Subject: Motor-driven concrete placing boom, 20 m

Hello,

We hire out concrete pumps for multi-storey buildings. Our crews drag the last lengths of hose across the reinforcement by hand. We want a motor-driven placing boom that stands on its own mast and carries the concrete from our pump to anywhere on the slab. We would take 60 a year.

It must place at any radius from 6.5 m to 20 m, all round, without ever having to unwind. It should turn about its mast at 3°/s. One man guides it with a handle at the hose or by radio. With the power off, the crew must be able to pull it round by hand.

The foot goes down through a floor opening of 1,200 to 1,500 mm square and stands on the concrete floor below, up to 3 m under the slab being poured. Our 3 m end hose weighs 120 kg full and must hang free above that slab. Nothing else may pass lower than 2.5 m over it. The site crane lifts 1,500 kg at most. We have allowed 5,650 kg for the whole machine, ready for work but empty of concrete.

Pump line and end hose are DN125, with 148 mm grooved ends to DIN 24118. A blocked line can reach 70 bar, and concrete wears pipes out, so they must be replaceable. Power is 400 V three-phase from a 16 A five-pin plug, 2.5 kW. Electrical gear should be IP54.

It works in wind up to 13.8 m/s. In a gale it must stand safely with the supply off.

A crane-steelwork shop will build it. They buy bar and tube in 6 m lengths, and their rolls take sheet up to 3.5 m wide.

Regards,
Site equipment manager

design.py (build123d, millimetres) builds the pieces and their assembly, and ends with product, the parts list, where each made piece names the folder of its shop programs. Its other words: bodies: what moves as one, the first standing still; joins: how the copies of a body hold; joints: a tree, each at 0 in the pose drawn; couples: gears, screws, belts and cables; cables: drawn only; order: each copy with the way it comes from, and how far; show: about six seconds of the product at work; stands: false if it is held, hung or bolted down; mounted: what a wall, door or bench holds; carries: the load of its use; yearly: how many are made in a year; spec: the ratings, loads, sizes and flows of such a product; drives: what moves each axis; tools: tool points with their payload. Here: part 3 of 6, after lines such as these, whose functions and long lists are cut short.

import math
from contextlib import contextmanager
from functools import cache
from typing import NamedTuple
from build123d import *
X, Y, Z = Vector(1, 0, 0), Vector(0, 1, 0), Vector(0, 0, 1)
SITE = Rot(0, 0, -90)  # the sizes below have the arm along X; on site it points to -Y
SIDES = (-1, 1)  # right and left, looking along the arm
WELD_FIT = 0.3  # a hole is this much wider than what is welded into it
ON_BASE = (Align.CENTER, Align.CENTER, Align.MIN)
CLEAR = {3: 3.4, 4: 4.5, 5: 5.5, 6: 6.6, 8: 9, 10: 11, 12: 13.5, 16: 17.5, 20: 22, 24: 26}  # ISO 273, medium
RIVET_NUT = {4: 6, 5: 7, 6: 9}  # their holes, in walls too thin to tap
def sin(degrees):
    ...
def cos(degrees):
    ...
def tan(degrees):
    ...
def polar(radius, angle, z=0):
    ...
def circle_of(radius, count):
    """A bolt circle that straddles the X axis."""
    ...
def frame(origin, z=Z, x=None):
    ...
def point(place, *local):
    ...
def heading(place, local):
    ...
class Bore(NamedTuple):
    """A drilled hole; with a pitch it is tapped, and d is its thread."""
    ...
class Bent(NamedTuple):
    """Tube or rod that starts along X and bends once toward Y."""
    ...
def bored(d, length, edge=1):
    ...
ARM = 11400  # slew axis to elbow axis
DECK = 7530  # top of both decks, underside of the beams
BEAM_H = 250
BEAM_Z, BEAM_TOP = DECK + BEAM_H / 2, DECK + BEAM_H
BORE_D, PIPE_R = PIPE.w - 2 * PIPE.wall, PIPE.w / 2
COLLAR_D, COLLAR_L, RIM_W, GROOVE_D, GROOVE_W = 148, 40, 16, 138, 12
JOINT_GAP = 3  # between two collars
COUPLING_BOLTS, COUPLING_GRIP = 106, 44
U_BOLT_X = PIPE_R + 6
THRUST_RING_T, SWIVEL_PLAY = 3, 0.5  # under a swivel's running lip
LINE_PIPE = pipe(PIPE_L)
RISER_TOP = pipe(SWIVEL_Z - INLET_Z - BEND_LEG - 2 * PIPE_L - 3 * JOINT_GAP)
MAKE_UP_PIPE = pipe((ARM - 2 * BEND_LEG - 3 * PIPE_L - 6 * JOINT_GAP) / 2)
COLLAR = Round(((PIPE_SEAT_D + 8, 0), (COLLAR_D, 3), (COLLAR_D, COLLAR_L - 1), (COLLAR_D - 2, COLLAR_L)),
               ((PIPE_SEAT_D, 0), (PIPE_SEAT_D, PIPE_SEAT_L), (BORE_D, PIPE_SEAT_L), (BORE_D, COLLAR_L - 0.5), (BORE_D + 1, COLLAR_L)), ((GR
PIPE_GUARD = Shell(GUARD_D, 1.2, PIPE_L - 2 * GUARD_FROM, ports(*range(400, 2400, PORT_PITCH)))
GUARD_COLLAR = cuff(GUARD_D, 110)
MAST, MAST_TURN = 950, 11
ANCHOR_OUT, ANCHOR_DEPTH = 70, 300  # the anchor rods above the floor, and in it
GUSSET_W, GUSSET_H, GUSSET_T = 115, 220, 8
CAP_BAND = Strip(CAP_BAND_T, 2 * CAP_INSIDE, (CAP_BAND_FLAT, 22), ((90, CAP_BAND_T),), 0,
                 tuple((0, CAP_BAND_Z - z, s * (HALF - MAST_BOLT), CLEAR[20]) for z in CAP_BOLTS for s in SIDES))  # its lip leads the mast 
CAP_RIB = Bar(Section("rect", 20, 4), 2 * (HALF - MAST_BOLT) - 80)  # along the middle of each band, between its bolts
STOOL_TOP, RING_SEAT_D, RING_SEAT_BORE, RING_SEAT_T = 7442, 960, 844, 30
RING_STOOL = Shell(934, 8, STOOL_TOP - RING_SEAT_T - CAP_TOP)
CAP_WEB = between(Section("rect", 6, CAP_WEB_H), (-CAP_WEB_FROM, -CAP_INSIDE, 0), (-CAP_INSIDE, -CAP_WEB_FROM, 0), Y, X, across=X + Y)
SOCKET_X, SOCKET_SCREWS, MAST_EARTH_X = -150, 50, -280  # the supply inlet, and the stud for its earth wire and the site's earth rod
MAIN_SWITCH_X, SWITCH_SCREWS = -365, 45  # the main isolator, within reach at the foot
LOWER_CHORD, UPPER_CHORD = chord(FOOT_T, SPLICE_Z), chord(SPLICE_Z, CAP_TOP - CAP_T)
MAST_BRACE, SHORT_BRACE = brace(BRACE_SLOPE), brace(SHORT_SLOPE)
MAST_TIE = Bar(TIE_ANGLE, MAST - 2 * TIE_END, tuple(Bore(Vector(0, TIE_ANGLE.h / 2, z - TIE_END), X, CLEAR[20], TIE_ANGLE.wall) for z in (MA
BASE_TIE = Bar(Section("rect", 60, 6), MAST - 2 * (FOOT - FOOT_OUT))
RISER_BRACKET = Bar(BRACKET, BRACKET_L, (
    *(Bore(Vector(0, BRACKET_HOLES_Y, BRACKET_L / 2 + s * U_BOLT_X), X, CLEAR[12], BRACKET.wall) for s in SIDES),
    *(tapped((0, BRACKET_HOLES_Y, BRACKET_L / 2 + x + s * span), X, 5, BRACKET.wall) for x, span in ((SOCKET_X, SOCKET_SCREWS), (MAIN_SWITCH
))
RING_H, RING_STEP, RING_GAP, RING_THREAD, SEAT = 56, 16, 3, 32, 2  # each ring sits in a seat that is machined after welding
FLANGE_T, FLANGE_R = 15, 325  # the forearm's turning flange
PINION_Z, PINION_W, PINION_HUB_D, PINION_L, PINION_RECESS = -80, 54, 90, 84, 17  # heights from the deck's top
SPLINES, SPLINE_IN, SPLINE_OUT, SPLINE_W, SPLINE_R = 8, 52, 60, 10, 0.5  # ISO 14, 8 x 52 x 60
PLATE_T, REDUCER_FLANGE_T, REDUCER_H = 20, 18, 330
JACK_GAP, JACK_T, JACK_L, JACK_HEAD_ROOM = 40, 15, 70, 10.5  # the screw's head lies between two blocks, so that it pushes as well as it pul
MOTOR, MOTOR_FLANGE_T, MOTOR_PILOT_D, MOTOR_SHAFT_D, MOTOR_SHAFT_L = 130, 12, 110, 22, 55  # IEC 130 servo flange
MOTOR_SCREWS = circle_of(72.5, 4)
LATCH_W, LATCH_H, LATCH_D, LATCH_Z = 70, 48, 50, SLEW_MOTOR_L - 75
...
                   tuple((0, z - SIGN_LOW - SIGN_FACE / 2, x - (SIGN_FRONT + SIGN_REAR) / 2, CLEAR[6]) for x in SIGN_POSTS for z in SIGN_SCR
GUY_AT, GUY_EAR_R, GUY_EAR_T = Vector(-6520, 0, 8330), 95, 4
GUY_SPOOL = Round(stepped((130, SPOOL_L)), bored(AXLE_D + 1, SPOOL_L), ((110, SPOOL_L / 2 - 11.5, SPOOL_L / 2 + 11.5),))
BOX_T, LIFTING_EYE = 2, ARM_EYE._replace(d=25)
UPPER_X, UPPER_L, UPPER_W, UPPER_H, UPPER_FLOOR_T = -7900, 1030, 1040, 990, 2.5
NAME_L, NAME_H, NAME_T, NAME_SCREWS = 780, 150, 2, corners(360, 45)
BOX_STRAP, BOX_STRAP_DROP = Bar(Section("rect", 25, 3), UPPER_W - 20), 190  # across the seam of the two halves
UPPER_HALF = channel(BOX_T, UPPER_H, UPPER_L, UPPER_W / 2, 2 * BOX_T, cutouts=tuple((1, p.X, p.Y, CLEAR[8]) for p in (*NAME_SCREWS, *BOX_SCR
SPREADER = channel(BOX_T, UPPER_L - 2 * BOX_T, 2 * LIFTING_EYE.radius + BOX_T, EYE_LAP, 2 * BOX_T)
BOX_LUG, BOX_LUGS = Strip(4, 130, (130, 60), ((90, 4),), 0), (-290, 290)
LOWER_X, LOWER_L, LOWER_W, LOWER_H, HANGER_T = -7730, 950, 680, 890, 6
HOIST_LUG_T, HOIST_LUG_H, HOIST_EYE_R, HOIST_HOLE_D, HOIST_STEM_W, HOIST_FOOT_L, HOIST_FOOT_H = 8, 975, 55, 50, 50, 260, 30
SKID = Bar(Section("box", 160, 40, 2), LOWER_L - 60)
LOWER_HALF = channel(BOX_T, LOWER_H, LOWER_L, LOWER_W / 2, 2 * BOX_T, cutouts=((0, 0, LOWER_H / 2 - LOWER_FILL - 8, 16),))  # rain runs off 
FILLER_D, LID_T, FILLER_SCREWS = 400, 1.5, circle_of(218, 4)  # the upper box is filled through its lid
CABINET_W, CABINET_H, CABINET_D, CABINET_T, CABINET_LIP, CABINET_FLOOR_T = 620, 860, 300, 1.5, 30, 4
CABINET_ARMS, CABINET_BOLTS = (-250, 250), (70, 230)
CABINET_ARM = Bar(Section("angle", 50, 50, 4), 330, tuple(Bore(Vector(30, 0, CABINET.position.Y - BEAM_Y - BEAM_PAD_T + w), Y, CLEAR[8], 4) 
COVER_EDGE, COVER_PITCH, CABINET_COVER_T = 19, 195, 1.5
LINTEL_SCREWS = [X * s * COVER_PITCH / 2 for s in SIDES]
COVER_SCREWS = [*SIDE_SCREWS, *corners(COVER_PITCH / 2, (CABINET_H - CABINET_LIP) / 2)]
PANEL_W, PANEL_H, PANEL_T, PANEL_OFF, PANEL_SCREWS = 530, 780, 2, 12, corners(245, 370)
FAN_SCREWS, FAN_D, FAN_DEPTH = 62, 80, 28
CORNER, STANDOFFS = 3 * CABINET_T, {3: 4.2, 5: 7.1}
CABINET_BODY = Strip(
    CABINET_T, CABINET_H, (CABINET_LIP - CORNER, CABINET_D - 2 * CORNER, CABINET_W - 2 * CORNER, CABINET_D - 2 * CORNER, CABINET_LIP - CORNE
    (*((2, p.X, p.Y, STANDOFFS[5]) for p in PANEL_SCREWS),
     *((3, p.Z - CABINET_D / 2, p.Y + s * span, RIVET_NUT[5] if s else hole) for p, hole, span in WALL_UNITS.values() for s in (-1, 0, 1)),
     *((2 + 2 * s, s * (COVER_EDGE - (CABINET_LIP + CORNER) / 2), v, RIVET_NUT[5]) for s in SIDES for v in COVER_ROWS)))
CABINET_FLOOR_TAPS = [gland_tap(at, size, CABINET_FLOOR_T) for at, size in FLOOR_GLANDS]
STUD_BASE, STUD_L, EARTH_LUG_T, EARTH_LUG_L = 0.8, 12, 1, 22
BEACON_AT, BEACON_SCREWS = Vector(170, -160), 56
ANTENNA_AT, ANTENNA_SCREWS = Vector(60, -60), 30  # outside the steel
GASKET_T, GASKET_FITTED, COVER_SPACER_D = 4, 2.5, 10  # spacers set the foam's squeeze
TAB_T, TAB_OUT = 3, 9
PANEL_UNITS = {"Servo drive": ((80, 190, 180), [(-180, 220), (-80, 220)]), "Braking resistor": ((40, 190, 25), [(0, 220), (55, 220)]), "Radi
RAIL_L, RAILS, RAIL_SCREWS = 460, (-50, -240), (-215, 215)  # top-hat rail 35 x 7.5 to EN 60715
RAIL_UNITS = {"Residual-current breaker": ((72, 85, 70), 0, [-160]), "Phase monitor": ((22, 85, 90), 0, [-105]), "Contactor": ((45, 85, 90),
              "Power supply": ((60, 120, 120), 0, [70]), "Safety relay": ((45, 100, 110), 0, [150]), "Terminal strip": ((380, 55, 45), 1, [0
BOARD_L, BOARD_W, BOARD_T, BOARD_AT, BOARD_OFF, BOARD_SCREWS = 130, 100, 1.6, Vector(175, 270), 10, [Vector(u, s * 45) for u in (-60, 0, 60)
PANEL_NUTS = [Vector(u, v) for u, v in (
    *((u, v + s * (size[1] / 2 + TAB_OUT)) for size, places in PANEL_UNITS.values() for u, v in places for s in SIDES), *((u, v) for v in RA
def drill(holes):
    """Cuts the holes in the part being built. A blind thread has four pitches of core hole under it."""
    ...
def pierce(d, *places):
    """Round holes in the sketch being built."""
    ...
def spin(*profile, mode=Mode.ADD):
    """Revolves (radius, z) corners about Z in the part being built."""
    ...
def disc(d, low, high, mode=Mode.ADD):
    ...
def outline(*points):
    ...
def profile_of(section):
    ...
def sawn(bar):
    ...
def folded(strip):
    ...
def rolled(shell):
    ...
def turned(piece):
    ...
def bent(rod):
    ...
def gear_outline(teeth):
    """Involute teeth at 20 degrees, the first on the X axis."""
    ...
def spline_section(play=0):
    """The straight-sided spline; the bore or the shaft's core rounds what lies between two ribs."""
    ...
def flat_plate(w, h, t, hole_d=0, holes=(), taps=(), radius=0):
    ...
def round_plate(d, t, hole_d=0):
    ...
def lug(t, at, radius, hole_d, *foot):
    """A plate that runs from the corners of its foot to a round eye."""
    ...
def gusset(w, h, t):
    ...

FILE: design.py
def make_head_side():
    with BuildPart() as p:
        with BuildSketch() as s:
            Rectangle(HEAD_L, HEAD_H, align=(Align.MIN, Align.CENTER))
            fillet(s.vertices().group_by(Axis.X)[-1], HEAD_R + SHROUD_T)
        extrude(amount=HEAD_SIDE_T)
    return p.part


# ================================================================ tail


def make_splice_plate():
    return flat_plate(SIDE_W, BEAM_H, SPLICE_T)


def make_carrier_rib():
    """It ties the channel's flanges together beside a ballast bolt, or under the haunch's toe."""
    return flat_plate(SIDE_W - CARRIER_T, CARRIER_H - 2 * CARRIER_T - WELD_FIT, CARRIER_T)


def make_haunch_web():
    with BuildPart() as p:
        with BuildSketch():
            outline((30, 0), (HAUNCH_L, 0), (HAUNCH_L, HAUNCH_H), (30, 30 * tan(HAUNCH_SLOPE)))
        extrude(amount=CARRIER_T)
    return p.part


def make_walkway():
    """Its edges are welded to both beams; it is notched for the stay lugs."""
    with BuildPart() as p:
        with BuildSketch():
            Rectangle(TAIL_TIES[0] - TAIL_TIES[-1] + TAIL_TIE.section.w, 2 * INNER_Y - WELD_FIT)
            with Locations(*((TAIL_PIN.X - WALKWAY_X, s * INNER_Y) for s in SIDES)):
                Rectangle(2 * STAY_LUG_W + 4, 2 * CHEEK_T + 4, mode=Mode.SUBTRACT)
            pierce(20, *((x, 0) for x in range(-2000, 2001, 1000)))
        extrude(amount=WALKWAY_T)
    return p.part


def make_stay_lug():
    return lug(CHEEK_T, (0, TAIL_PIN.Z - DECK), 55, PIN_HOLE_D, (-STAY_LUG_W, BEAM_H), (-STAY_LUG_W, BEAM_H - TIE.h), (-STAY_LUG_FOOT, 0), (STAY_LUG_FOOT, 0), (STAY_LUG_W, BEAM_H - TIE.h), (STAY_LUG_W, BEAM_H))


def make_guy_ear():
    return lug(GUY_EAR_T, (0, GUY_AT.Z - BEAM_TOP), GUY_EAR_R, AXLE_D + PIN_PLAY, (-GUY_EAR_R, 0), (GUY_EAR_R, 0))


def make_upper_floor():
    return flat_plate(BOX_BOLTS[1] - BOX_BOLTS[0] + 60, UPPER_W + 10, UPPER_FLOOR_T, CLEAR[16], [(x - UPPER_X, s * BOX_BOLT_Y) for x in BOX_BOLTS for s in SIDES], radius=10)


def make_upper_lid():
    with BuildPart() as p:
        with BuildSketch():
            RectangleRounded(UPPER_L, UPPER_W, 3 * BOX_T)
            pierce(FILLER_D, (0, 0))
            pierce(RIVET_NUT[6], *FILLER_SCREWS)
        extrude(amount=LID_T)
    return p.part


def make_filler_cover():
    with BuildPart() as p:
        with BuildSketch():
            Circle(FILLER_D / 2 + 32)
            pierce(CLEAR[6], *FILLER_SCREWS)
        extrude(amount=LID_T)
    return p.part


def make_name_plate():
    return flat_plate(NAME_L, NAME_H, NAME_T, CLEAR[8], NAME_SCREWS, radius=8)


def make_lower_floor():
    return flat_plate(LOWER_L, LOWER_W, UPPER_FLOOR_T, radius=3 * BOX_T)


def make_hanger_frame():
    with BuildPart() as p:
        with BuildSketch():
            rear, front, half = BOX_BOLTS[0] - 60 - LOWER_X, LOWER_L / 2 + 120, OUTER_Y + 10
            outline((rear, -half), (front, -half), (front, half), (rear, half))
            RectangleRounded(LOWER_L - 30, LOWER_W - 30, 30, mode=Mode.SUBTRACT)
            pierce(CLEAR[16], *((x - LOWER_X, s * BOX_BOLT_Y) for x in BOX_BOLTS for s in SIDES))
        extrude(amount=HANGER_T)
    return p.part


def make_hoist_lug():
    """Its foot is welded to the box's floor, and anchors it under the whole depth of the concrete."""
    with BuildPart() as p:
        with BuildSketch() as s:
            Rectangle(HOIST_FOOT_L, HOIST_FOOT_H, align=(Align.CENTER, Align.MIN))
            Rectangle(HOIST_STEM_W, HOIST_LUG_H, align=(Align.CENTER, Align.MIN))
            with Locations((0, HOIST_LUG_H)):
                Circle(HOIST_EYE_R)
            fillet([v for v in s.vertices() if abs(abs(v.X) - HOIST_STEM_W / 2) < 0.01 and v.Y > 0], 40)
            pierce(HOIST_HOLE_D, (0, HOIST_LUG_H))
        extrude(amount=HOIST_LUG_T)
    return p.part


def make_hanger_gusset():
    return gusset(GUSSET_W - 5, GUSSET_H, 4)


# ================================================================ cabinet


def make_cabinet_floor():
    with BuildPart() as p:
        with BuildSketch():
            with Locations((0, -CABINET_D / 2)):
                RectangleRounded(CABINET_W, CABINET_D, CORNER)
            pierce(CLEAR[8], *((u, -w) for u in CABINET_ARMS for w in CABINET_BOLTS))
        extrude(amount=CABINET_FLOOR_T)
        drill(CABINET_FLOOR_TAPS)
    return p.part


def make_cabinet_roof():
    with BuildPart() as p:
        with BuildSketch():
            with Locations((0, -CABINET_D / 2 - 10)):
                RectangleRounded(CABINET_W + 20, CABINET_D + 40, CORNER)
            pierce(CABLE_HOLE_D, BEACON_AT, ANTENNA_AT)
            pierce(RIVET_NUT[5], *(at + X * s * span for at, span in ((BEACON_AT, BEACON_SCREWS), (ANTENNA_AT, ANTENNA_SCREWS)) for s in SIDES))
        extrude(amount=CABINET_T)
    return p.part


def make_cabinet_lintel():
    """One above the opening and one below it complete the gasket's seat."""
    return flat_plate(CABINET_W - 2 * CABINET_LIP, CABINET_LIP, CABINET_T, RIVET_NUT[5], LINTEL_SCREWS)


def make_cabinet_cover():
    return flat_plate(CABINET_W, CABINET_H + CABINET_FLOOR_T, CABINET_COVER_T, CLEAR[5], [q + Y * CABINET_FLOOR_T / 2 for q in COVER_SCREWS], radius=4)


def make_cabinet_gasket():
    with BuildPart() as p:
        with BuildSketch():
            Rectangle(CABINET_W - 2 * CORNER, CABINET_H + CABINET_FLOOR_T)
            with Locations((0, CABINET_FLOOR_T / 2)):
                Rectangle(CABINET_W - 2 * CABINET_LIP, CABINET_H - 2 * CABINET_LIP, mode=Mode.SUBTRACT)
            pierce(0.96 * COVER_SPACER_D, *(q + Y * CABINET_FLOOR_T / 2 for q in COVER_SCREWS))
        extrude(amount=GASKET_T)
    return p.part

def make_mounting_panel():
    with BuildPart() as p:
        with BuildSketch():
            RectangleRounded(PANEL_W, PANEL_H, 5)
            pierce(CLEAR[5], *PANEL_SCREWS)
            pierce(STANDOFFS[3], *(BOARD_AT + q for q in BOARD_SCREWS))
            pierce(RIVET_NUT[4], *PANEL_NUTS)
        extrude(amount=PANEL_T)
    return p.part


def make_controller_board():
    return flat_plate(BOARD_L, BOARD_W, BOARD_T, 3.2, BOARD_SCREWS)


# ================================================================ sawn, rolled, folded, turned and bent pieces


def make_base_tie():
    return sawn(BASE_TIE)


def make_lower_chord():
    return sawn(LOWER_CHORD)


def make_upper_chord():
    return sawn(UPPER_CHORD)


def make_mast_tie():
    return sawn(MAST_TIE)


def make_mast_brace():
    return sawn(MAST_BRACE)


def make_short_brace():
    return sawn(SHORT_BRACE)


def make_riser_bracket():
    return sawn(RISER_BRACKET)


def make_line_pipe():
    return sawn(LINE_PIPE)


def make_riser_top():
    return sawn(RISER_TOP)


def make_make_up_pipe():
    return sawn(MAKE_UP_PIPE)


def make_drop_pipe():
    return sawn(DROP_PIPE)


def make_side_beam():
    return sawn(SIDE_BEAM)


def make_front_beam():
    return sawn(FRONT_BEAM)


def make_cross_beam():
    return sawn(CROSS_BEAM)


def make_tower_foot():
    return sawn(TOWER_FOOT)


def make_tower_leg():
    return sawn(TOWER_LEG)


def make_head_beam():
    return sawn(HEAD_BEAM)


def make_root_beam():
    return sawn(ROOT_BEAM)


def make_tip_beam():
    return sawn(TIP_BEAM)


def make_node():
    return sawn(NODE)


def make_chord_root():
    return sawn(CHORD_ROOT)


def make_root_cross_tie():
    return sawn(ROOT_CROSS_TIE)


def make_tip_cross_tie():
    return sawn(TIP_CROSS_TIE)


def make_stand_post():
    return sawn(STAND_POST)


def make_conduit():
    return sawn(CONDUIT)


def make_step_bar():
    return sawn(STEP_BAR)


def make_step_rail():
    return sawn(STEP_RAIL)


def make_cabinet_arm():
    return sawn(CABINET_ARM)


def make_tip_side():
    return sawn(TIP_SIDE)


def make_rear_tip_side():
    return sawn(REAR_TIP_SIDE)


def make_strut_seat():
    return sawn(STRUT_SEAT)


def make_leg_seat():
    return sawn(LEG_SEAT)


def make_post_leg():
    return sawn(POST_LEG)


def make_post_strut():
    return sawn(POST_STRUT)


def make_cover_post():
    return sawn(COVER_POST)


def make_anchor_pin():
    return sawn(ANCHOR_PIN)


def make_guide_sleeve():
    return sawn(GUIDE_SLEEVE)


def make_root_axle():
    return sawn(ROOT_AXLE)


def make_rising_pipe():
    return sawn(RISING_PIPE)


def make_falling_pipe():
    return sawn(FALLING_PIPE)


def make_rising_duct():
    return sawn(RISING_DUCT)


def make_falling_duct():
    return sawn(FALLING_DUCT)


def make_tail_beam():
    return sawn(TAIL_BEAM)


def make_ballast_carrier():
    return sawn(BALLAST_CARRIER)


def make_tail_tie():
    return sawn(TAIL_TIE)


def make_tail_stay():
    return sawn(TAIL_STAY)


def make_sign_post():
    return sawn(SIGN_POST)


def make_skid():
    return sawn(SKID)


def make_cap_web():
    return sawn(CAP_WEB)


def make_cap_rib():
    return sawn(CAP_RIB)


def make_guard_post():
    return sawn(GUARD_POST)


def make_stand_brace():
    return sawn(STAND_BRACE)


def make_striker_pad():
    return sawn(STRIKER_PAD)


def make_brake_shoe():
    return sawn(BRAKE_SHOE)


def make_box_strap():
    return sawn(BOX_STRAP)


def make_ring_stool():
    return rolled(RING_STOOL)


def make_slew_guard():
    return rolled(SLEW_GUARD)


def make_elbow_guard():
    return rolled(ELBOW_GUARD)


def make_pipe_guard():
    return rolled(PIPE_GUARD)


def make_guard_collar():
    return rolled(GUARD_COLLAR)


def make_carrier_tube():
    return rolled(CARRIER_TUBE)


def make_root_sleeve():
    return rolled(ROOT_SLEEVE)


def make_carrier_cuff():
    return rolled(CARRIER_CUFF)


def make_jacket_ring():
    return rolled(JACKET_RING)


def make_upper_sleeve():
    return rolled(UPPER_SLEEVE)


def make_sleeve_cuff():
    return rolled(SLEEVE_CUFF)


def make_head_cuff():
    return rolled(HEAD_CUFF)


def make_lower_sleeve():
    return rolled(LOWER_SLEEVE)


def make_cap_band():
    return folded(CAP_BAND)


def make_slew_mesh_guard():
    return folded(SLEW_MESH_GUARD)


def make_elbow_mesh_guard():
    return folded(ELBOW_MESH_GUARD)


def make_haunch_strap():
    return folded(HAUNCH_STRAP)


def make_slew_hood():
    return folded(SLEW_HOOD)


def make_tip_nose():
    return folded(TIP_NOSE)


def make_elbow_cover():
    return folded(ELBOW_COVER)


def make_head_shroud():
    return folded(HEAD_SHROUD)


def make_band():
    return folded(BAND)


def make_stay_band():
    return folded(STAY_BAND)


def make_sign_panel():
    return folded(SIGN_PANEL)


def make_upper_half():
    return folded(UPPER_HALF)


def make_lower_half():
    return folded(LOWER_HALF)


def make_spreader():
    return folded(SPREADER)


def make_box_lug():
    return folded(BOX_LUG)


def make_cabinet_body():
    return folded(CABINET_BODY)


def make_collar():
    return turned(COLLAR)


def make_lap_ring():
    return turned(LAP_RING)


def make_guide_ring():
    return turned(GUIDE_RING)


def make_tie_pin():
    return turned(TIE_PIN)


def make_pin_sleeve():
    return turned(PIN_SLEEVE)


def make_kingpin():
    return turned(KINGPIN)


def make_anchor_sleeve():
    return turned(ANCHOR_SLEEVE)


def make_anchor_bush():
    return turned(ANCHOR_BUSH)


def make_anchor_spacer():
    return turned(ANCHOR_SPACER)


def make_stub_axle():
    return turned(STUB_AXLE)


def make_guy_spool():
    return turned(GUY_SPOOL)


def make_apex_duct():
    return bent(APEX_DUCT)


def make_arm_eye():
    return bent(ARM_EYE)


def make_lifting_eye():
    return bent(LIFTING_EYE)


def make_right_chord_tip():
    return sawn(CHORD_TIP[-1])


def make_left_chord_tip():
    return sawn(CHORD_TIP[1])


def make_right_diagonal():
    return sawn(DIAGONAL[-1])


def make_left_diagonal():
    return sawn(DIAGONAL[1])


def make_right_truss_post():
    return sawn(TRUSS_POST[-1])


def make_left_truss_post():
    return sawn(TRUSS_POST[1])


def make_right_web_strut():
    return sawn(WEB_STRUT[-1])


def make_left_web_strut():
    return sawn(WEB_STRUT[1])


# ================================================================ bought parts

HEXAGON = {6: (10, 4, 5.2), 8: (13, 5.3, 6.8), 10: (16, 6.4, 8.4), 12: (18, 7.5, 10.8), 16: (24, 10, 14.8), 20: (30, 12.5, 18), 24: (36, 15, 21.5)}  # across flats, head, nut
STIFF_NUTS = {12: 14.9, 16: 19.1, 20: 22.8}  # ISO 7040, height over the insert
WASHERS = {16: (17, 30, 3), 24: (25, 44, 4)}
ROUND_HEADS = {"ISO7380": {5: (9.5, 2.75), 6: (10.5, 3.3), 8: (14, 4.4)}, "ISO7045": {3: (5.6, 2.4), 4: (8, 3.1)}}


def hexagon(across, low, high, mode=Mode.ADD):
    with BuildSketch(Plane.XY.offset(low)) as s:
        RegularPolygon(across / 2, 6, major_radius=False)
    extrude(s.sketch, amount=high - low, mode=mode)


def block(w, d, low, high, at=(0, 0), radius=0, mode=Mode.ADD):
    with BuildSketch(Plane.XY.offset(low)) as s:
        with Locations(at):
            RectangleRounded(w, d, radius) if radius else Rectangle(w, d)
    extrude(s.sketch, amount=high - low, mode=mode)


def stub(d, at, along, length):
    with Locations(Plane(Vector(at), z_dir=along)):
        Cylinder(d / 2, length, align=ON_BASE)


def make_standard(code):
    """A screw, nut, washer or standoff, from its standard's name."""
    standard, size = code.split()
    d, length = (float(v) for v in (size[1:] + "x0").split("x")[:2])
    with BuildPart() as p:
        if standard in ("ISO4032", "ISO4035", "ISO7040"):
            across, _, high = HEXAGON[d]
            hexagon(across, 0, d / 2 if standard == "ISO4035" else high)
            if standard == "ISO7040":
                spin((0, high), (0.47 * across, high), (0.4 * across, high + 0.3 * d), (0, high + 0.3 * d))
            disc(d, 0, 2 * d, Mode.SUBTRACT)
        elif standard == "ISO7089":
            bore, outside, t = WASHERS[d]
            spin((bore / 2, 0), (outside / 2, 0), (outside / 2, t), (bore / 2, t))
        elif standard == "STANDOFF":
            spin((d / 2, 0), (STANDOFFS[d] / 2, 0), (STANDOFFS[d] / 2, length), (d / 2, length))
        else:
            spin((0, 0), (d / 2, 0), (d / 2, 0.6 - length), (d / 2 - 0.6, -length), (0, -length))
            if standard == "ISO4017":
                hexagon(HEXAGON[d][0], 0, HEXAGON[d][1])
            elif standard == "ISO4762":
                disc({5: 8.5, 6: 10, 8: 13, 10: 16}.get(d, 1.5 * d), 0, d)
                hexagon(0.8 * d, 0.45 * d, d, Mode.SUBTRACT)
            elif standard == "ISO4026":
                hexagon(d / 2, -0.6 * d, 0, Mode.SUBTRACT)
            elif standard in ROUND_HEADS:
                across, high = ROUND_HEADS[standard][d]
                spin((0, 0), (across / 2, 0), (across / 2, 0.25 * high), (0.38 * across, 0.7 * high), (0.22 * across, high), (0, high))
    return p.part


def make_rivet_nut(size):
    """Flush with the wall, and without the bead that setting raises behind it."""
    with BuildPart() as p:
        disc(RIVET_NUT[size], -2 * size, 0)
        disc(size, -2 * size, 0, Mode.SUBTRACT)
    return p.part


def make_stiff_nut(size):
    across, high = HEXAGON[size][0], STIFF_NUTS[size]
    with BuildPart() as p:
        hexagon(across, 0, 0.8 * high)
        spin((0, 0.8 * high), (0.47 * across, 0.8 * high), (0.42 * across, high), (0, high))
        disc(size, 0, high, Mode.SUBTRACT)
    return p.part


def make_anchor_stud():
    """Only what stands above the floor is drawn"""
    return make_standard(f"ROD M24x{ANCHOR_OUT}")


def make_wing_screw():
    with BuildPart() as p:
        disc(5, -10, 0)
        spin((0, 0), (5.5, 0), (4.5, 6), (0, 6))
        with BuildSketch(Plane.YZ) as s:
            outline((-4, 1), (4, 1), (13, 7), (11, 13), (0, 5), (-11, 13), (-13, 7))
            fillet(s.vertices().group_by(Axis.Y)[-1], 2)
        extrude(amount=1.2, both=True)
    return p.part


def make_disc_springs():
    """Eight in series, as fitted."""
    inner, outer, pitch = DISC_SPRING_BORE / 2, DISC_SPRING_D / 2, STACK_FITTED / 8
    with BuildPart() as p:
        spin((inner, 0), *((outer - 0.6 * (k % 2 == 0), k * pitch) for k in range(9)), (inner, STACK_FITTED))
    return p.part


def make_jack_screw():
    return make_standard(f"ISO4762 M10x{JACK_L}")


def make_jaw_bolt():
    with BuildPart() as p:
        add(make_standard(f"ISO4017 M20x{JAW_BOLT_L}"))
        drill([Bore(Vector(-10, 0, -SPLIT_PIN_AT), X, SPLIT_PIN_D, 20)])
    return p.part


def make_split_pin():
    """Drawn from the bolt's axis, with its legs spread. Its wire is flat"""
    wire, past = 0.35 * SPLIT_PIN_D, 10.2
    spread = polar(SPLIT_PIN_L - 2 * past, 35)
    with BuildPart() as p:
        with BuildSketch():
            with Locations((-past - SPLIT_PIN_D / 2 - wire, 0)):
                Circle(SPLIT_PIN_D / 2 + wire + 0.4)
                Circle(SPLIT_PIN_D / 2, mode=Mode.SUBTRACT)
            leg = [(-past, wire), (past, wire), (past + spread.X, wire + spread.Y), (past + spread.X + wire, spread.Y)]
            outline(*((x, -y) for x, y in leg), (past + wire, 0), *leg[::-1])
        extrude(amount=wire, both=True)
    return p.part


def make_heavy_washer():
    return round_plate(HEAVY_WASHER_D, HEAVY_WASHER_T, HEAVY_WASHER_BORE)


def make_slip_ring_pin():
    return round_plate(SLIP_PIN_D, SLIP_PIN_L, 8.4)


def make_cover_spacer():
    return round_plate(COVER_SPACER_D, GASKET_FITTED, 5.3)


def make_earth_stud():
    with BuildPart() as p:
        disc(13, 0, STUD_BASE)
        disc(6, STUD_BASE, STUD_BASE + STUD_L)
    return p.part


def make_earth_lug():
    with BuildPart() as p:
        disc(12, 0, EARTH_LUG_T)
        block(14, 5, 0, EARTH_LUG_T, (7, 0))
        stub(6, (12, 0, 3), X, EARTH_LUG_L - 12)
        disc(6.4, 0, EARTH_LUG_T, Mode.SUBTRACT)
    return p.part


def make_conduit_bush():
    outside, seat = CONDUIT.section.w / 2, CONDUIT.section.w / 2 - CONDUIT.section.wall
    with BuildPart() as p:
        spin((seat - 1.5, -20), (seat - 0.5, -20), (seat + 0.4, -14), (seat, -14), (seat, 0), (outside, 0), (outside, BUSH_LIP), (seat, BUSH_LIP), (seat - 1.5, BUSH_LIP - 1.5))
    return p.part


def make_hole_plug():
    r = PLUG_D / 2
    with BuildPart() as p:
        spin((0, 0), (r - 2, 0), (r - 2, -9), (r - 1, -9), (r + 0.4, -5), (r, -4), (r, 0), (r + 6, 0), (r + 5, 2), (0, 3))
    return p.part


def ring_holes(radius, count, d, low, high):
    drill([Bore(q + Z * low, Z, d, high - low) for q in circle_of(radius, count)])


def ball_row(ring, play, mode):
    spin(*((ring.race + q.X, (RING_H + RING_STEP) / 2 + q.Y) for q in circle_of(ring.ball / 2 + play, 8)), mode=mode)


def make_gear_ring(ring):
    with BuildPart() as p:
        extrude(Pos(0, 0, 6) * gear_outline(ring.teeth), amount=RING_H - 6, dir=Z)
        disc(2 * ring.register, 0, 6)
        disc(2 * (ring.race + RING_GAP), 0, RING_H, Mode.SUBTRACT)
        ball_row(ring, 0.04, Mode.SUBTRACT)
        ring_holes(ring.outer_bolts, ring.count, ring.screw, 0, RING_THREAD)
    return p.part


def make_inner_ring(ring):
    """With its row of balls as one bead."""
    top = RING_H + RING_STEP
    with BuildPart() as p:
        spin((ring.bore, RING_STEP), (ring.race - RING_GAP, RING_STEP), (ring.race - RING_GAP, top), (ring.bore + 0.5, top), (ring.bore, top - 0.5))
        ball_row(ring, 0, Mode.ADD)
        ring_holes(ring.inner_bolts, ring.count, CLEAR[ring.screw], RING_STEP, top)
        ring_holes(ring.inner_bolts, ring.count, 1.5 * ring.screw + 2, RING_STEP, RING_STEP + SPOT_FACE)
        for a in (0, 180):  # grease nipples
            stub(8, polar(ring.bore + 1, a, top / 2), -polar(1, a), 13)
    return p.part


SPOT_FACE, RUNNING = 3, 0.05
SHAFT_END, SHAFT_SHOULDER = PINION_Z + PINION_RECESS + 0.5 - PLATE_T, PINION_Z + PINION_L - PLATE_T
OUTPUT_SHAPE = ((35, SHAFT_SHOULDER), (35, 40), (65, 40), (65, 180))
INPUT_SHAPE = ((30, 180 + RUNNING), (30, 240), (40, 240), (40, 260), (30, 260), (30, REDUCER_H - 15))
MOTOR_KEY_W, MOTOR_KEY_R = 6, 13.5


def make_reducer_housing(drive):
    with BuildPart() as p:
        r, flange, pilot = drive.body_d / 2, drive.flange_d / 2, drive.pilot_d / 2
        spin((0, -14), (pilot - 1, -14), (pilot - 0.08, -13), (pilot - 0.08, 0), (flange, 0), (flange, REDUCER_FLANGE_T), (r, REDUCER_FLANGE_T),
             (r, 120), (r - 2, 122), (r, 124), (r, 200), (r - 10, 210), (r - 10, 250), (MOTOR / 2 - 2, 260), (MOTOR / 2 - 2, REDUCER_H - 25), (0, REDUCER_H - 25))
        block(MOTOR, MOTOR, REDUCER_H - 25, REDUCER_H, radius=12)
        spin((0, -14), (35 + RUNNING, -14), (35 + RUNNING, 40 - RUNNING), (65 + RUNNING, 40 - RUNNING), (65 + RUNNING, 180 + RUNNING), (30 + RUNNING, 180 + RUNNING), (30 + RUNNING, 240 - RUNNING),
             (40 + RUNNING, 240 - RUNNING), (40 + RUNNING, 260 + RUNNING), (30 + RUNNING, 260 + RUNNING), (30 + RUNNING, REDUCER_H), (0, REDUCER_H), mode=Mode.SUBTRACT)
        disc(MOTOR_PILOT_D + 0.05, REDUCER_H - 6, REDUCER_H, Mode.SUBTRACT)
        drill([*(Bore(q, Z, CLEAR[12], REDUCER_FLANGE_T) for q in drive.reducer_screws), *(Bore(q + Z * REDUCER_H, -Z, 8, 20) for q in MOTOR_SCREWS)])
    return p.part


def make_reducer_output():
    with BuildPart() as p:
        spin((0, SHAFT_END), (SPLINE_IN / 2 - 1, SHAFT_END), (SPLINE_IN / 2 - 0.02, SHAFT_END + 1), (SPLINE_IN / 2 - 0.02, SHAFT_SHOULDER), *OUTPUT_SHAPE, (0, OUTPUT_SHAPE[-1][1]))
        extrude(Pos(0, 0, SHAFT_END + 1) * spline_section(0.06), amount=SHAFT_SHOULDER - SHAFT_END - 1)
        disc(16, SHAFT_END, SHAFT_END + 36, Mode.SUBTRACT)
    return p.part


def make_reducer_input():
    top, floor = INPUT_SHAPE[-1][1], REDUCER_H - MOTOR_SHAFT_L - 3
    with BuildPart() as p:
        spin((0, INPUT_SHAPE[0][1]), *INPUT_SHAPE, (MOTOR_SHAFT_D / 2, top), (MOTOR_SHAFT_D / 2, floor), (0, floor))
        block(MOTOR_KEY_R + 0.3, MOTOR_KEY_W + 0.04, floor, top, (MOTOR_KEY_R / 2 + 0.15, 0), mode=Mode.SUBTRACT)
    return p.part


def rotor_shape(length, play=0):
    """Shaft, magnet drum, brake disc and the encoder's stub."""
    shaft, brake = MOTOR_SHAFT_D / 2 + play, length - 75
    return ((shaft, 30 - play), (35 + play, 30 - play), (35 + play, brake - 25 + play), (shaft, brake - 25 + play), (shaft, brake - play), (45 + play, brake - play),
            (45 + play, brake + 8 + play), (5 + play, brake + 8 + play), (5 + play, length - 20 + play), (0, length - 20 + play))


def motor_sockets(length):
    """Where the power and the feedback plug end."""
    return Vector(0, -MOTOR / 2 - 35, length - 120), Vector(0, -MOTOR / 2 - 35, length - 25)


def make_motor_case(length):
    with BuildPart() as p:
        block(MOTOR, MOTOR, 0, MOTOR_FLANGE_T, radius=12)
        disc(MOTOR_PILOT_D, -5, 0)
        with BuildSketch(Plane.XY.offset(MOTOR_FLANGE_T)):
            RegularPolygon(MOTOR / 2 - 2, 8, major_radius=False, rotation=22.5)
            with PolarLocations(MOTOR / 2 - 2, 2), GridLocations(0, 10, 1, 5):
                Rectangle(10, 4, mode=Mode.SUBTRACT)  # cooling ribs
        extrude(amount=length - 50 - MOTOR_FLANGE_T)
        disc(100, length - 50, length)
        for socket, d in zip(motor_sockets(length), (32, 24)):
            stub(d, socket, Y, 55)
        spin((0, -5), (MOTOR_SHAFT_D / 2 + RUNNING, -5), *rotor_shape(length, RUNNING), mode=Mode.SUBTRACT)
        drill([Bore(q, Z, CLEAR[8], MOTOR_FLANGE_T) for q in MOTOR_SCREWS])
    return p.part

LATCH_SOCKET = Vector(20, -MOTOR / 2 - LATCH_D - 15, LATCH_Z)


def make_brake_release():
    """Drawn on the slew's motor: the latch with its solenoid and signal switch, its plug, and a lever for service."""
    with BuildPart() as p:
        block(LATCH_W, LATCH_D, LATCH_Z - LATCH_H / 2, LATCH_Z + LATCH_H / 2, (0, 2 - MOTOR / 2 - LATCH_D / 2), radius=5)
        stub(16, LATCH_SOCKET, Y, 20)
        stub(10, (0, -MOTOR / 2 - LATCH_D / 2, LATCH_Z), -X, 110)
    return p.part


def make_motor_rotor(length):
    with BuildPart() as p:
        spin((0, -MOTOR_SHAFT_L), (MOTOR_SHAFT_D / 2 - 1, -MOTOR_SHAFT_L), (MOTOR_SHAFT_D / 2, 1 - MOTOR_SHAFT_L), *rotor_shape(length))
        block(MOTOR_KEY_R, MOTOR_KEY_W, 4 - MOTOR_SHAFT_L, -16, (MOTOR_KEY_R / 2, 0))
    return p.part


ENCODER_SOCKET = Vector(0, 0, ENCODER_H + 20)


def make_encoder_case():
    shaft = ENCODER_SHAFT_D / 2 + RUNNING
    with BuildPart() as p:
        spin((shaft, -10), (ENCODER_PILOT_D / 2, -10), (ENCODER_PILOT_D / 2, 0), (44, 0), (44, ENCODER_FLANGE_T), (ENCODER_D / 2, ENCODER_FLANGE_T), (ENCODER_D / 2, ENCODER_H),
             (9, ENCODER_H), (9, ENCODER_SOCKET.Z), (0, ENCODER_SOCKET.Z), (0, 40 + RUNNING), (20 + RUNNING, 40 + RUNNING), (20 + RUNNING, 30 - RUNNING), (shaft, 30 - RUNNING))
        drill([Bore(q, Z, CLEAR[5], ENCODER_FLANGE_T) for q in ENCODER_SCREWS])
    return p.part


def make_encoder_shaft():
    r = ENCODER_SHAFT_D / 2 - 0.02
    with BuildPart() as p:
        spin((0, ENCODER_GEAR_Z), (r - 0.5, ENCODER_GEAR_Z), (r, ENCODER_GEAR_Z + 0.5), (r, 30), (20, 30), (20, 40), (0, 40))
        block(2, ENCODER_SHAFT_D, ENCODER_GEAR_Z, ENCODER_GEAR_Z + ENCODER_GEAR_L, (ENCODER_SHAFT_D / 2, 0), mode=Mode.SUBTRACT)  # flat for the set screw
    return p.part


def slip_rotor_shape(play=0):
    """The hub, and the drum of rings that the brushes run on."""
    hub = SLIP_HUB_D / 2 + play
    return ((hub, SLIP_TAB_Z), (hub, 50 - play), (hub + 8, 50 - play), (hub + 8, SLIP_H - 20 + play), (hub, SLIP_H - 20 + play), (hub, SLIP_H))


SLIP_SCREWS = [(q + Z * SLIP_SCREW_Z, -q.normalized()) for q in circle_of(SLIP_HUB_D / 2, 3)]


def make_slip_ring_hub():
    with BuildPart() as p:
        spin((SLIP_BORE / 2, 0), (SLIP_HUB_D / 2, 0), *slip_rotor_shape()[1:], (SLIP_BORE / 2, SLIP_H))
        drill([Bore(at, inward, 8, (SLIP_HUB_D - SLIP_BORE) / 2 + 1) for at, inward in SLIP_SCREWS])
    return p.part


def make_slip_ring_case():
    with BuildPart() as p:
        spin(*slip_rotor_shape(RUNNING), (SLIP_D / 2 - 5, SLIP_H), (SLIP_D / 2, SLIP_H - 5), (SLIP_D / 2, SLIP_TAB_Z))
        block(60, 30, SLIP_TAB_Z, SLIP_TAB_Z + SLIP_TAB_T, (SLIP_TAB_X - 15, 0), radius=6)
        drill([Bore(Vector(SLIP_TAB_X, 0, SLIP_TAB_Z), Z, CLEAR[8], SLIP_TAB_T)])
    return p.part


def make_limit_switch():
    with BuildPart() as p:
        spin((0, 0), (5.5, 0), (6, 0.5), (6, SWITCH_L - 6), (5, SWITCH_L - 6), (5, SWITCH_L), (0, SWITCH_L))
    return p.part


def make_buffer():
    with BuildPart() as p:
        spin((0, -BUFFER_STUD), (8, -BUFFER_STUD), (8, 0), (BUFFER_D / 2, 0), (BUFFER_D / 2, BUFFER_L - 6), (BUFFER_D / 2 - 5, BUFFER_L), (0, BUFFER_L))
    return p.part


def cast_bend(rod):
    """From the origin along Z toward X, with a grooved end on each leg."""
    path = frame(Z * COLLAR_L, Y, Z)
    far = path * Pos(rod.lead, rod.radius) * Rot(0, 0, rod.angle) * frame((rod.tail, -rod.radius, 0), X)
    with BuildPart() as p:
        add(path * bent(rod))
        for end in (frame(Z * COLLAR_L, -Z), far):
            add(end * turned(COLLAR._replace(inside=bored(BORE_D, COLLAR_L, 0.5))))
    return p.part


LIP_R, CUP_R, CUP_HALF = GROOVE_D / 2 + 0.05, COLLAR_D / 2 + 6.5, JOINT_GAP / 2 + RIM_W + 0.05


def clamp_half(lip, under, gap):
    """The half toward +Y. lip and under: the radius and the face of its lip toward -Z; gap: how far it stops short of the middle."""
    with BuildPart() as p:
        spin((lip, -under), (lip, -under - 8), (CUP_R + 4, -under - 8), (CUP_R + 8, -under - 4), (CUP_R + 8, CUP_HALF + 4), (CUP_R + 4, CUP_HALF + 8), (LIP_R, CUP_HALF + 8), (LIP_R, CUP_HALF),
             (CUP_R, CUP_HALF), (CUP_R, -under))
        for s in SIDES:
            block(36, COUPLING_GRIP, -16, 16, (s * (COUPLING_BOLTS - 3), 0), radius=3)
        split(bisect_by=Plane(Y * gap, z_dir=Y))
        drill([Bore(X * s * COUPLING_BOLTS, Y, CLEAR[12], COUPLING_GRIP / 2) for s in SIDES])
    return p.part


def make_coupling_half():
    return clamp_half(LIP_R, CUP_HALF, 1)


def make_swivel_half():
    """Two halves bolt face to face. One lip grips its collar; the other stands clear, and bears on the turning collar's rim through a bronze ring."""
    with BuildPart() as p:
        add(clamp_half(LIP_R + SWIVEL_PLAY, CUP_HALF + THRUST_RING_T + 0.2, 0))
        stub(8, (0, CUP_R + 7, -CUP_HALF), Y, 14)  # grease nipple
    return p.part


def make_thrust_ring():
    top = -CUP_HALF - 0.2
    with BuildPart() as p:
        spin((LIP_R + SWIVEL_PLAY, top), (CUP_R, top), (CUP_R, top - THRUST_RING_T), (LIP_R + SWIVEL_PLAY, top - THRUST_RING_T))
        split(bisect_by=Plane((0, 0, 0), z_dir=Y))
    return p.part


def make_coupling_gasket():
    """Pressure in its hollow presses its lips on the two collars."""
    seat, back, half = COLLAR_D / 2 - 0.5, COLLAR_D / 2 + 6.9, JOINT_GAP / 2 + RIM_W
    with BuildPart() as p:
        spin((seat, -half), (back, -half), (back, half), (seat, half), (seat, 4), (seat + 1.5, 4), (seat + 3, 11), (seat + 4.5, 11), (seat + 4.5, -11), (seat + 3, -11), (seat + 1.5, -4), (seat, -4))
    return p.part


U_BOLT = Bent(12, 0, PIPE_R + 28, 180, U_BOLT_X, PIPE_R + 28)


def make_jacket_elbow():
    with BuildPart() as p:
        revolve(Plane.YZ.offset(APEX_LEAD) * profile_of(JACKET), Axis((APEX_LEAD, APEX_R, 0), Z), APEX_BEND.angle)
    return p.part


def make_o_ring():
    with BuildPart() as p:
        Torus((O_RING_D + O_RING_CORD) / 2, O_RING_CORD / 2)
    return p.part


@cache
def chain_link(wire, pitch, gap):
    """Its wire is eight-sided."""
    with BuildPart() as p:
        straight, r = pitch - gap, (gap + wire) / 2
        with BuildLine():
            side = Line((-straight / 2, -r), (straight / 2, -r))
            end = JernArc(side @ 1, side % 1, r, 180)
            back = Line(end @ 1, (-straight / 2, r))
            JernArc(back @ 1, back % 1, r, 180)
        with BuildSketch(Plane(side @ 0, x_dir=Y, z_dir=X)):
            RegularPolygon(wire / 2, 8)
        sweep()
    return p.part


def linked(points, links):
    """Links from each point to the next, every other one turned a quarter; the first lies in the XY plane."""
    return Compound([frame((a + b) / 2, (b - a).cross(Z).cross(b - a), b - a) * Rot(90 * (k % 2), 0, 0) * link.solid() for k, (a, b, link) in enumerate(zip(points, points[1:], links))])


def make_stay_chain(links, lean):
    """The first master link hangs square on the anchor's pin, and the chain leans from it toward its lug."""
    master, link = chain_link(MASTER_WIRE, MASTER_PITCH, MASTER_GAP), chain_link(CHAIN_WIRE, CHAIN_PITCH, CHAIN_GAP)
    stations = [*(k * CHAIN_PITCH for k in range(links + 1)), links * CHAIN_PITCH + MASTER_PITCH]
    return linked([X * 0, *(X * MASTER_PITCH + Vector(cos(lean), 0, sin(lean)) * s for s in stations)], [master, *[link] * links, master])


SAFETY_ENDS = (point(RISING, 0, -CARRIER_D / 2 - CHAIN_LUG_OUT, FLANGE_S - CHAIN_LUG_BACK), point(FALLING, 0, -UPPER_SLEEVE_D / 2 - CHAIN_LUG_OUT, FALL_S + CHAIN_LUG_BACK))


def make_safety_chain():
    span = SAFETY_ENDS[1] - SAFETY_ENDS[0]
    drop = (SAFETY_LINKS * SAFETY_PITCH - math.pi * span.X / 2 - span.Z) / 2
    with BuildLine() as loop:
        first = Line((0, 0), (0, -drop))
        sag = JernArc(first @ 1, first % 1, span.X / 2, 180)
        Line(sag @ 1, (span.X, span.Z))
    return linked([loop.wire() @ (k / SAFETY_LINKS) for k in range(SAFETY_LINKS + 1)], [chain_link(SAFETY_WIRE, SAFETY_PITCH, SAFETY_GAP)] * SAFETY_LINKS)


def make_turnbuckle_body():
    r, thread = BUCKLE_D / 2, BUCKLE_THREAD / 2
    with BuildPart() as p:
        spin((thread, 0), (r + 10, 0), (r + 14, 4), (r + 14, 56), (r + 10, 60), (r, 60), (r, BUCKLE_L - 130), (r - 6, BUCKLE_L - 124), (r - 6, BUCKLE_L - 10), (r - 14, BUCKLE_L), (thread, BUCKLE_L),
             (thread, BUCKLE_L - 45), (r - 10, BUCKLE_L - 45), (r - 10, BUCKLE_L - 130), (r - 4, BUCKLE_L - 140), (r - 4, 45), (thread, 45))
    return p.part


def make_turnbuckle_nut():
    with BuildPart() as p:
        hexagon(BUCKLE_NUT_AF, 0, BUCKLE_NUT_H)
        disc(BUCKLE_THREAD, 0, BUCKLE_NUT_H, Mode.SUBTRACT)
    return p.part


def make_turnbuckle_jaw():
    with BuildPart() as p:
        with BuildSketch(Plane.XZ):
            Circle(JAW_W / 2)
            Rectangle(JAW_W, JAW_L, align=(Align.CENTER, Align.MIN))
            pierce(20.5, (0, 0))
        extrude(amount=JAW_W / 2, both=True)
        block(JAW_W, JAW_GAP, -JAW_W, JAW_DEPTH, mode=Mode.SUBTRACT)
        disc(BUCKLE_THREAD, JAW_L, JAW_L + JAW_SCREW_L)
    return p.part


def make_wheel_disc():
    bore, rim, edge = AXLE_D / 2 + 0.1, RIM_D / 2, TYRE_W / 2 - 2
    with BuildPart() as p:
        spin((bore, 0), (60, 0), (80, TYRE_Z - 25), (rim - 35, TYRE_Z - 4), (rim - 15, TYRE_Z - edge), (rim, TYRE_Z - edge), (rim, TYRE_Z + edge), (rim - 15, TYRE_Z + edge),
             (rim - 35, TYRE_Z + 4), (100, TYRE_Z + 25), (80, TYRE_Z + edge), (80, HUB_L - 12), (68, HUB_L), (bore, HUB_L))
        for k in range(WHEEL_RIBS):
            with BuildSketch(Plane.XZ.rotated((0, 0, 360 * k / WHEEL_RIBS))):
                outline((75, TYRE_Z), (rim - 10, TYRE_Z), (rim - 10, TYRE_Z + edge - 12), (75, TYRE_Z + edge + 12))
            extrude(amount=6, both=True)
    return p.part


def make_tyre():
    with BuildPart() as p:
        with BuildSketch(Plane.XZ) as s:
            with Locations(((RIM_D + WHEEL_D) / 4, TYRE_Z)):
                Rectangle((WHEEL_D - RIM_D) / 2, TYRE_W)
            fillet(s.vertices().group_by(Axis.X)[-1], 35)
        revolve(axis=Axis.Z)
        for side in SIDES:
            with Locations((0, 0, TYRE_Z + side * (TYRE_W / 2 - 15))), PolarLocations(WHEEL_D / 2, TREADS, side * 90 / TREADS):
                Box(44, 20, 60, mode=Mode.SUBTRACT)
    return p.part


def tabbed_box(w, h, depth, span, screw, radius=4):
    """In the part being built: a case on a base whose two holes lie on the X axis."""
    block(2 * span + 18, min(h, 40), 0, TAB_T, radius=4)
    block(w, h, 0, depth, radius=radius)
    drill([Bore(X * s * span, Z, CLEAR[screw], TAB_T) for s in SIDES])


def make_supply_inlet():
    with BuildPart() as p:
        tabbed_box(84, 66, 84, SOCKET_SCREWS, 5)
        stub(62, (0, 0, 46), -Y, 100)
        drill([Bore(Vector(0, -100, 46), Y, 56, 45)])
    return p.part


JUNCTION_H, JUNCTION_D, CABLE_ENTRY = 110, 80, 8


def make_junction_box():
    with BuildPart() as p:
        tabbed_box(2 * JUNCTION_SCREWS - 20, JUNCTION_H, JUNCTION_D, JUNCTION_SCREWS, 5, 25)
        disc(70, JUNCTION_D, JUNCTION_D + 8)
    return p.part


def make_horn():
    with BuildPart() as p:
        tabbed_box(2 * HORN_SCREWS - 20, 120, 60, HORN_SCREWS, 5, 10)
        stub(50, (0, 0, 32), Y, 170)
    return p.part


def make_handle():
    with BuildPart() as p:
        tabbed_box(80, 80, 50, HANDLE_SCREWS, 5, 12)
        spin((0, 50), (26, 50), (12, 75), (12, 85), (18, 95), (18, 150), (10, 160), (0, 160))
    return p.part


def make_cable_reel():
    with BuildPart() as p:
        tabbed_box(60, 60, 10, REEL_SCREWS, 5)
        spin((0, TAB_T), (REEL_D / 2 - 6, TAB_T), (REEL_D / 2, TAB_T + 6), (REEL_D / 2, 54), (REEL_D / 2 - 6, 60), (0, 60))
        disc(CABLE_HOLE_D - 0.5, -CABLE_ENTRY, 0)
    return p.part


def make_antenna():
    with BuildPart() as p:
        tabbed_box(40, 40, 15, ANTENNA_SCREWS, 5, 12)
        spin((0, 15), (9, 15), (5, 45), (3, 180), (0, 180))
        disc(CABLE_HOLE_D - 0.5, -CABLE_ENTRY, 0)
    return p.part


def make_isolator():
    with BuildPart() as p:
        tabbed_box(72, 72, 60, SWITCH_SCREWS, 5)
        disc(50, 60, 66)
        block(56, 12, 66, 86, radius=4)
    return p.part


def make_park_switch():
    with BuildPart() as p:
        tabbed_box(72, 72, 55, SWITCH_SCREWS, 5)
        disc(30, 55, 65)
        block(22, 2.5, 65, 90)
    return p.part


def make_stop_button():
    with BuildPart() as p:
        tabbed_box(72, 72, 55, SWITCH_SCREWS, 5)
        spin((0, 55), (14, 55), (14, 72), (20, 72), (20, 80), (12, 86), (0, 86))
    return p.part


def make_filter(depth):
    """A louvred hood over a filter mat; depth: how far it reaches into the cabinet."""
    with BuildPart() as p:
        tabbed_box(105, 105, 22, FAN_SCREWS, 5)
        disc(FAN_D - 1, -depth, 0)
        disc(FAN_D - 6, -depth, 16, Mode.SUBTRACT)
        with Locations((0, 0, 20)), GridLocations(14, 0, 6, 1):
            Box(7, 85, 10, mode=Mode.SUBTRACT)
    return p.part


def make_beacon():
    with BuildPart() as p:
        tabbed_box(90, 90, 25, BEACON_SCREWS, 5, 40)
        disc(CABLE_HOLE_D - 0.5, -CABLE_ENTRY, 0)
        disc(80, 25, 100)
        with Locations((0, 0, 100)):
            Sphere(40)
    return p.part


def make_gland(size):
    r = size / 2
    with BuildPart() as p:
        hexagon(size + 5, 0, 6)
        spin((0, -9), (r, -9), (r, 0), (r + 1.5, 6), (r + 1.5, size - 1), (r - 1.5, size + 5), (0, size + 5))
        disc({16: 10, 25: 18}[size], -9, size + 5, Mode.SUBTRACT)
    return p.part


def make_panel_unit(name):
    w, h, depth = PANEL_UNITS[name][0]
    with BuildPart() as p:
        tabbed_box(h, w, depth, h / 2 + TAB_OUT, 4)
        with Locations((0, 0, depth)), GridLocations(h / 4, 0, 3, 1):
            Box(h / 6, w / 3, 8, mode=Mode.SUBTRACT)  # sockets
    return p.part


def make_din_rail():
    with BuildPart() as p:
        with BuildSketch(Plane.YZ):
            half = [(13.5, 0), (13.5, 6.5), (17.5, 6.5), (17.5, 7.5), (12.5, 7.5), (12.5, 1)]
            outline(*half, *((-y, z) for y, z in half[::-1]))
        extrude(amount=RAIL_L / 2, both=True)
        drill([Bore(X * u, Z, CLEAR[4], 1) for u in RAIL_SCREWS])
    return p.part


def make_rail_unit(name):
    w, h, depth = RAIL_UNITS[name][0]
    with BuildPart() as p:
        block(w, h, 3, 0.75 * depth)
        block(w, 0.55 * h, 0.75 * depth, depth)
        block(w, 35, 6.5, 7.5, mode=Mode.SUBTRACT)  # its clip hooks behind the rail's flanges
        block(w, 29, 3, 6.5, mode=Mode.SUBTRACT)
    return p.part


def fill(length, width, depth, nuts=(), cast_in=None):
    """Concrete as it sets in a box, round the nuts of the screws in its long walls and round what is cast in."""
    with BuildPart() as p:
        block(length - 2 * BOX_T, width - 2 * BOX_T, 0, depth, radius=2 * BOX_T)
        drill([Bore(Vector(q.X, s * width / 2, q.Y), -Y * s, 16, 17) for q in nuts for s in SIDES if q.Y < depth])
        if cast_in:
            add(cast_in, mode=Mode.SUBTRACT)
    return p.part


# ================================================================ where each copy stands, what holds it, and the order of assembly


class Plan:
    """Takes the copies one by one, as a fitter would."""

    def __init__(self):
        self.places, self.bodies, self.joins, self.order = {}, {}, [], []
        self.body, self.collar = "mast", None  # the body at hand, and the end of the line so far

    def copy(self, name, place, body=None, **joins):
        """Notes a copy and the copies that it is joined to, by kind of join."""
        self.places.setdefault(name, []).append(SITE * place)
        copy = f"{name}-{len(self.places[name])}"
        self.bodies.setdefault(body or self.body, []).append(copy)
        for kind, others in joins.items():
            self.joins += [[copy, other, kind] for other in ([others] if isinstance(others, str) else others)]
        return copy

    def step(self, copies, *moves, **words):
        """moves lead from the copies' place outward."""
        if len(moves) > 1:
            words["path"] = [on_site(move) for move in moves]
        elif moves:
            words.update({"from": on_site(moves[0].normalized(), 6), "travel": round(moves[0].length, 1)})
        self.order.append({"put": list(copies), **words})

    def put(self, name, place, *moves, body=None, **joins):
        copy = self.copy(name, place, body, **joins)
        self.step([copy], *moves)
        return copy

    @contextmanager
    def aside(self, group, *moves):
        """What is put meanwhile is built on its own, and then brought in as one."""
        whole, self.order = self.order, []
        yield
        whole.append({"group": group, "steps": self.order})
        self.order = whole
        self.step(["@" + group], *moves)

    def screws(self, name, places, travel=None, then=lambda place: ()):
        """Screws, nuts or washers, each coming in along its own Z; then gives the rest of its way."""
        size = name.split()[-1]
        travel = travel or (float(size.partition("x")[2]) + 10 if "x" in size else 35)
        steps = {}
        for place in places:
            moves = (heading(place, Z) * travel, *then(place))
            steps.setdefault(str([on_site(move, 1) for move in moves]), (moves, []))[1].append(self.copy(name, place))
        for moves, copies in steps.values():
            self.step(copies, *moves)

    def bolts(self, name, places, grip, then=lambda place: (), nuts_then=None):
        """Bolts through a grip, and their self-locking nuts."""
        self.screws(name, places, then=then)
        self.screws("Stiff nut " + name.split()[-1].partition("x")[0], [place * Pos(0, 0, -grip) * OVER for place in places], then=nuts_then or then)


def on_site(vector, digits=3):
    return [round(v, digits) + 0 for v in point(SITE, vector)]


OVER = Rot(180, 0, 0)
plan = Plan()
put, aside, screws, bolts = plan.put, plan.aside, plan.screws, plan.bolts
UP = Z * 300
ELBOW = Pos(ARM, 0, 0)
MAST_FRAME = Rot(0, 0, MAST_TURN)
FACES = [MAST_FRAME * Rot(0, 0, 90 * k) for k in range(4)]
SLEW_RING_Z, ELBOW_RING_Z = STOOL_TOP - SEAT, FLANGE_Z + FLANGE_T - SEAT


def upright(x, y, z, t):
    """For a plate t thick that stands along the arm, with its middle at y."""
    return frame((x, y + t / 2, z), -Y, X)


def lengthwise(x, y, z):
    """For a bar along the arm, or a plate across it."""
    return frame((x, y, z), X, Y)


def crosswise(x, y, z):
    return frame((x, y, z), Y, -X)


def beside(pipe_frame, s, y, t):
    """For a plate t thick in the plane of the forearm: its X is s, its Y is n."""
    return pipe_frame * frame((y + t / 2, 0, s), -X, Z)
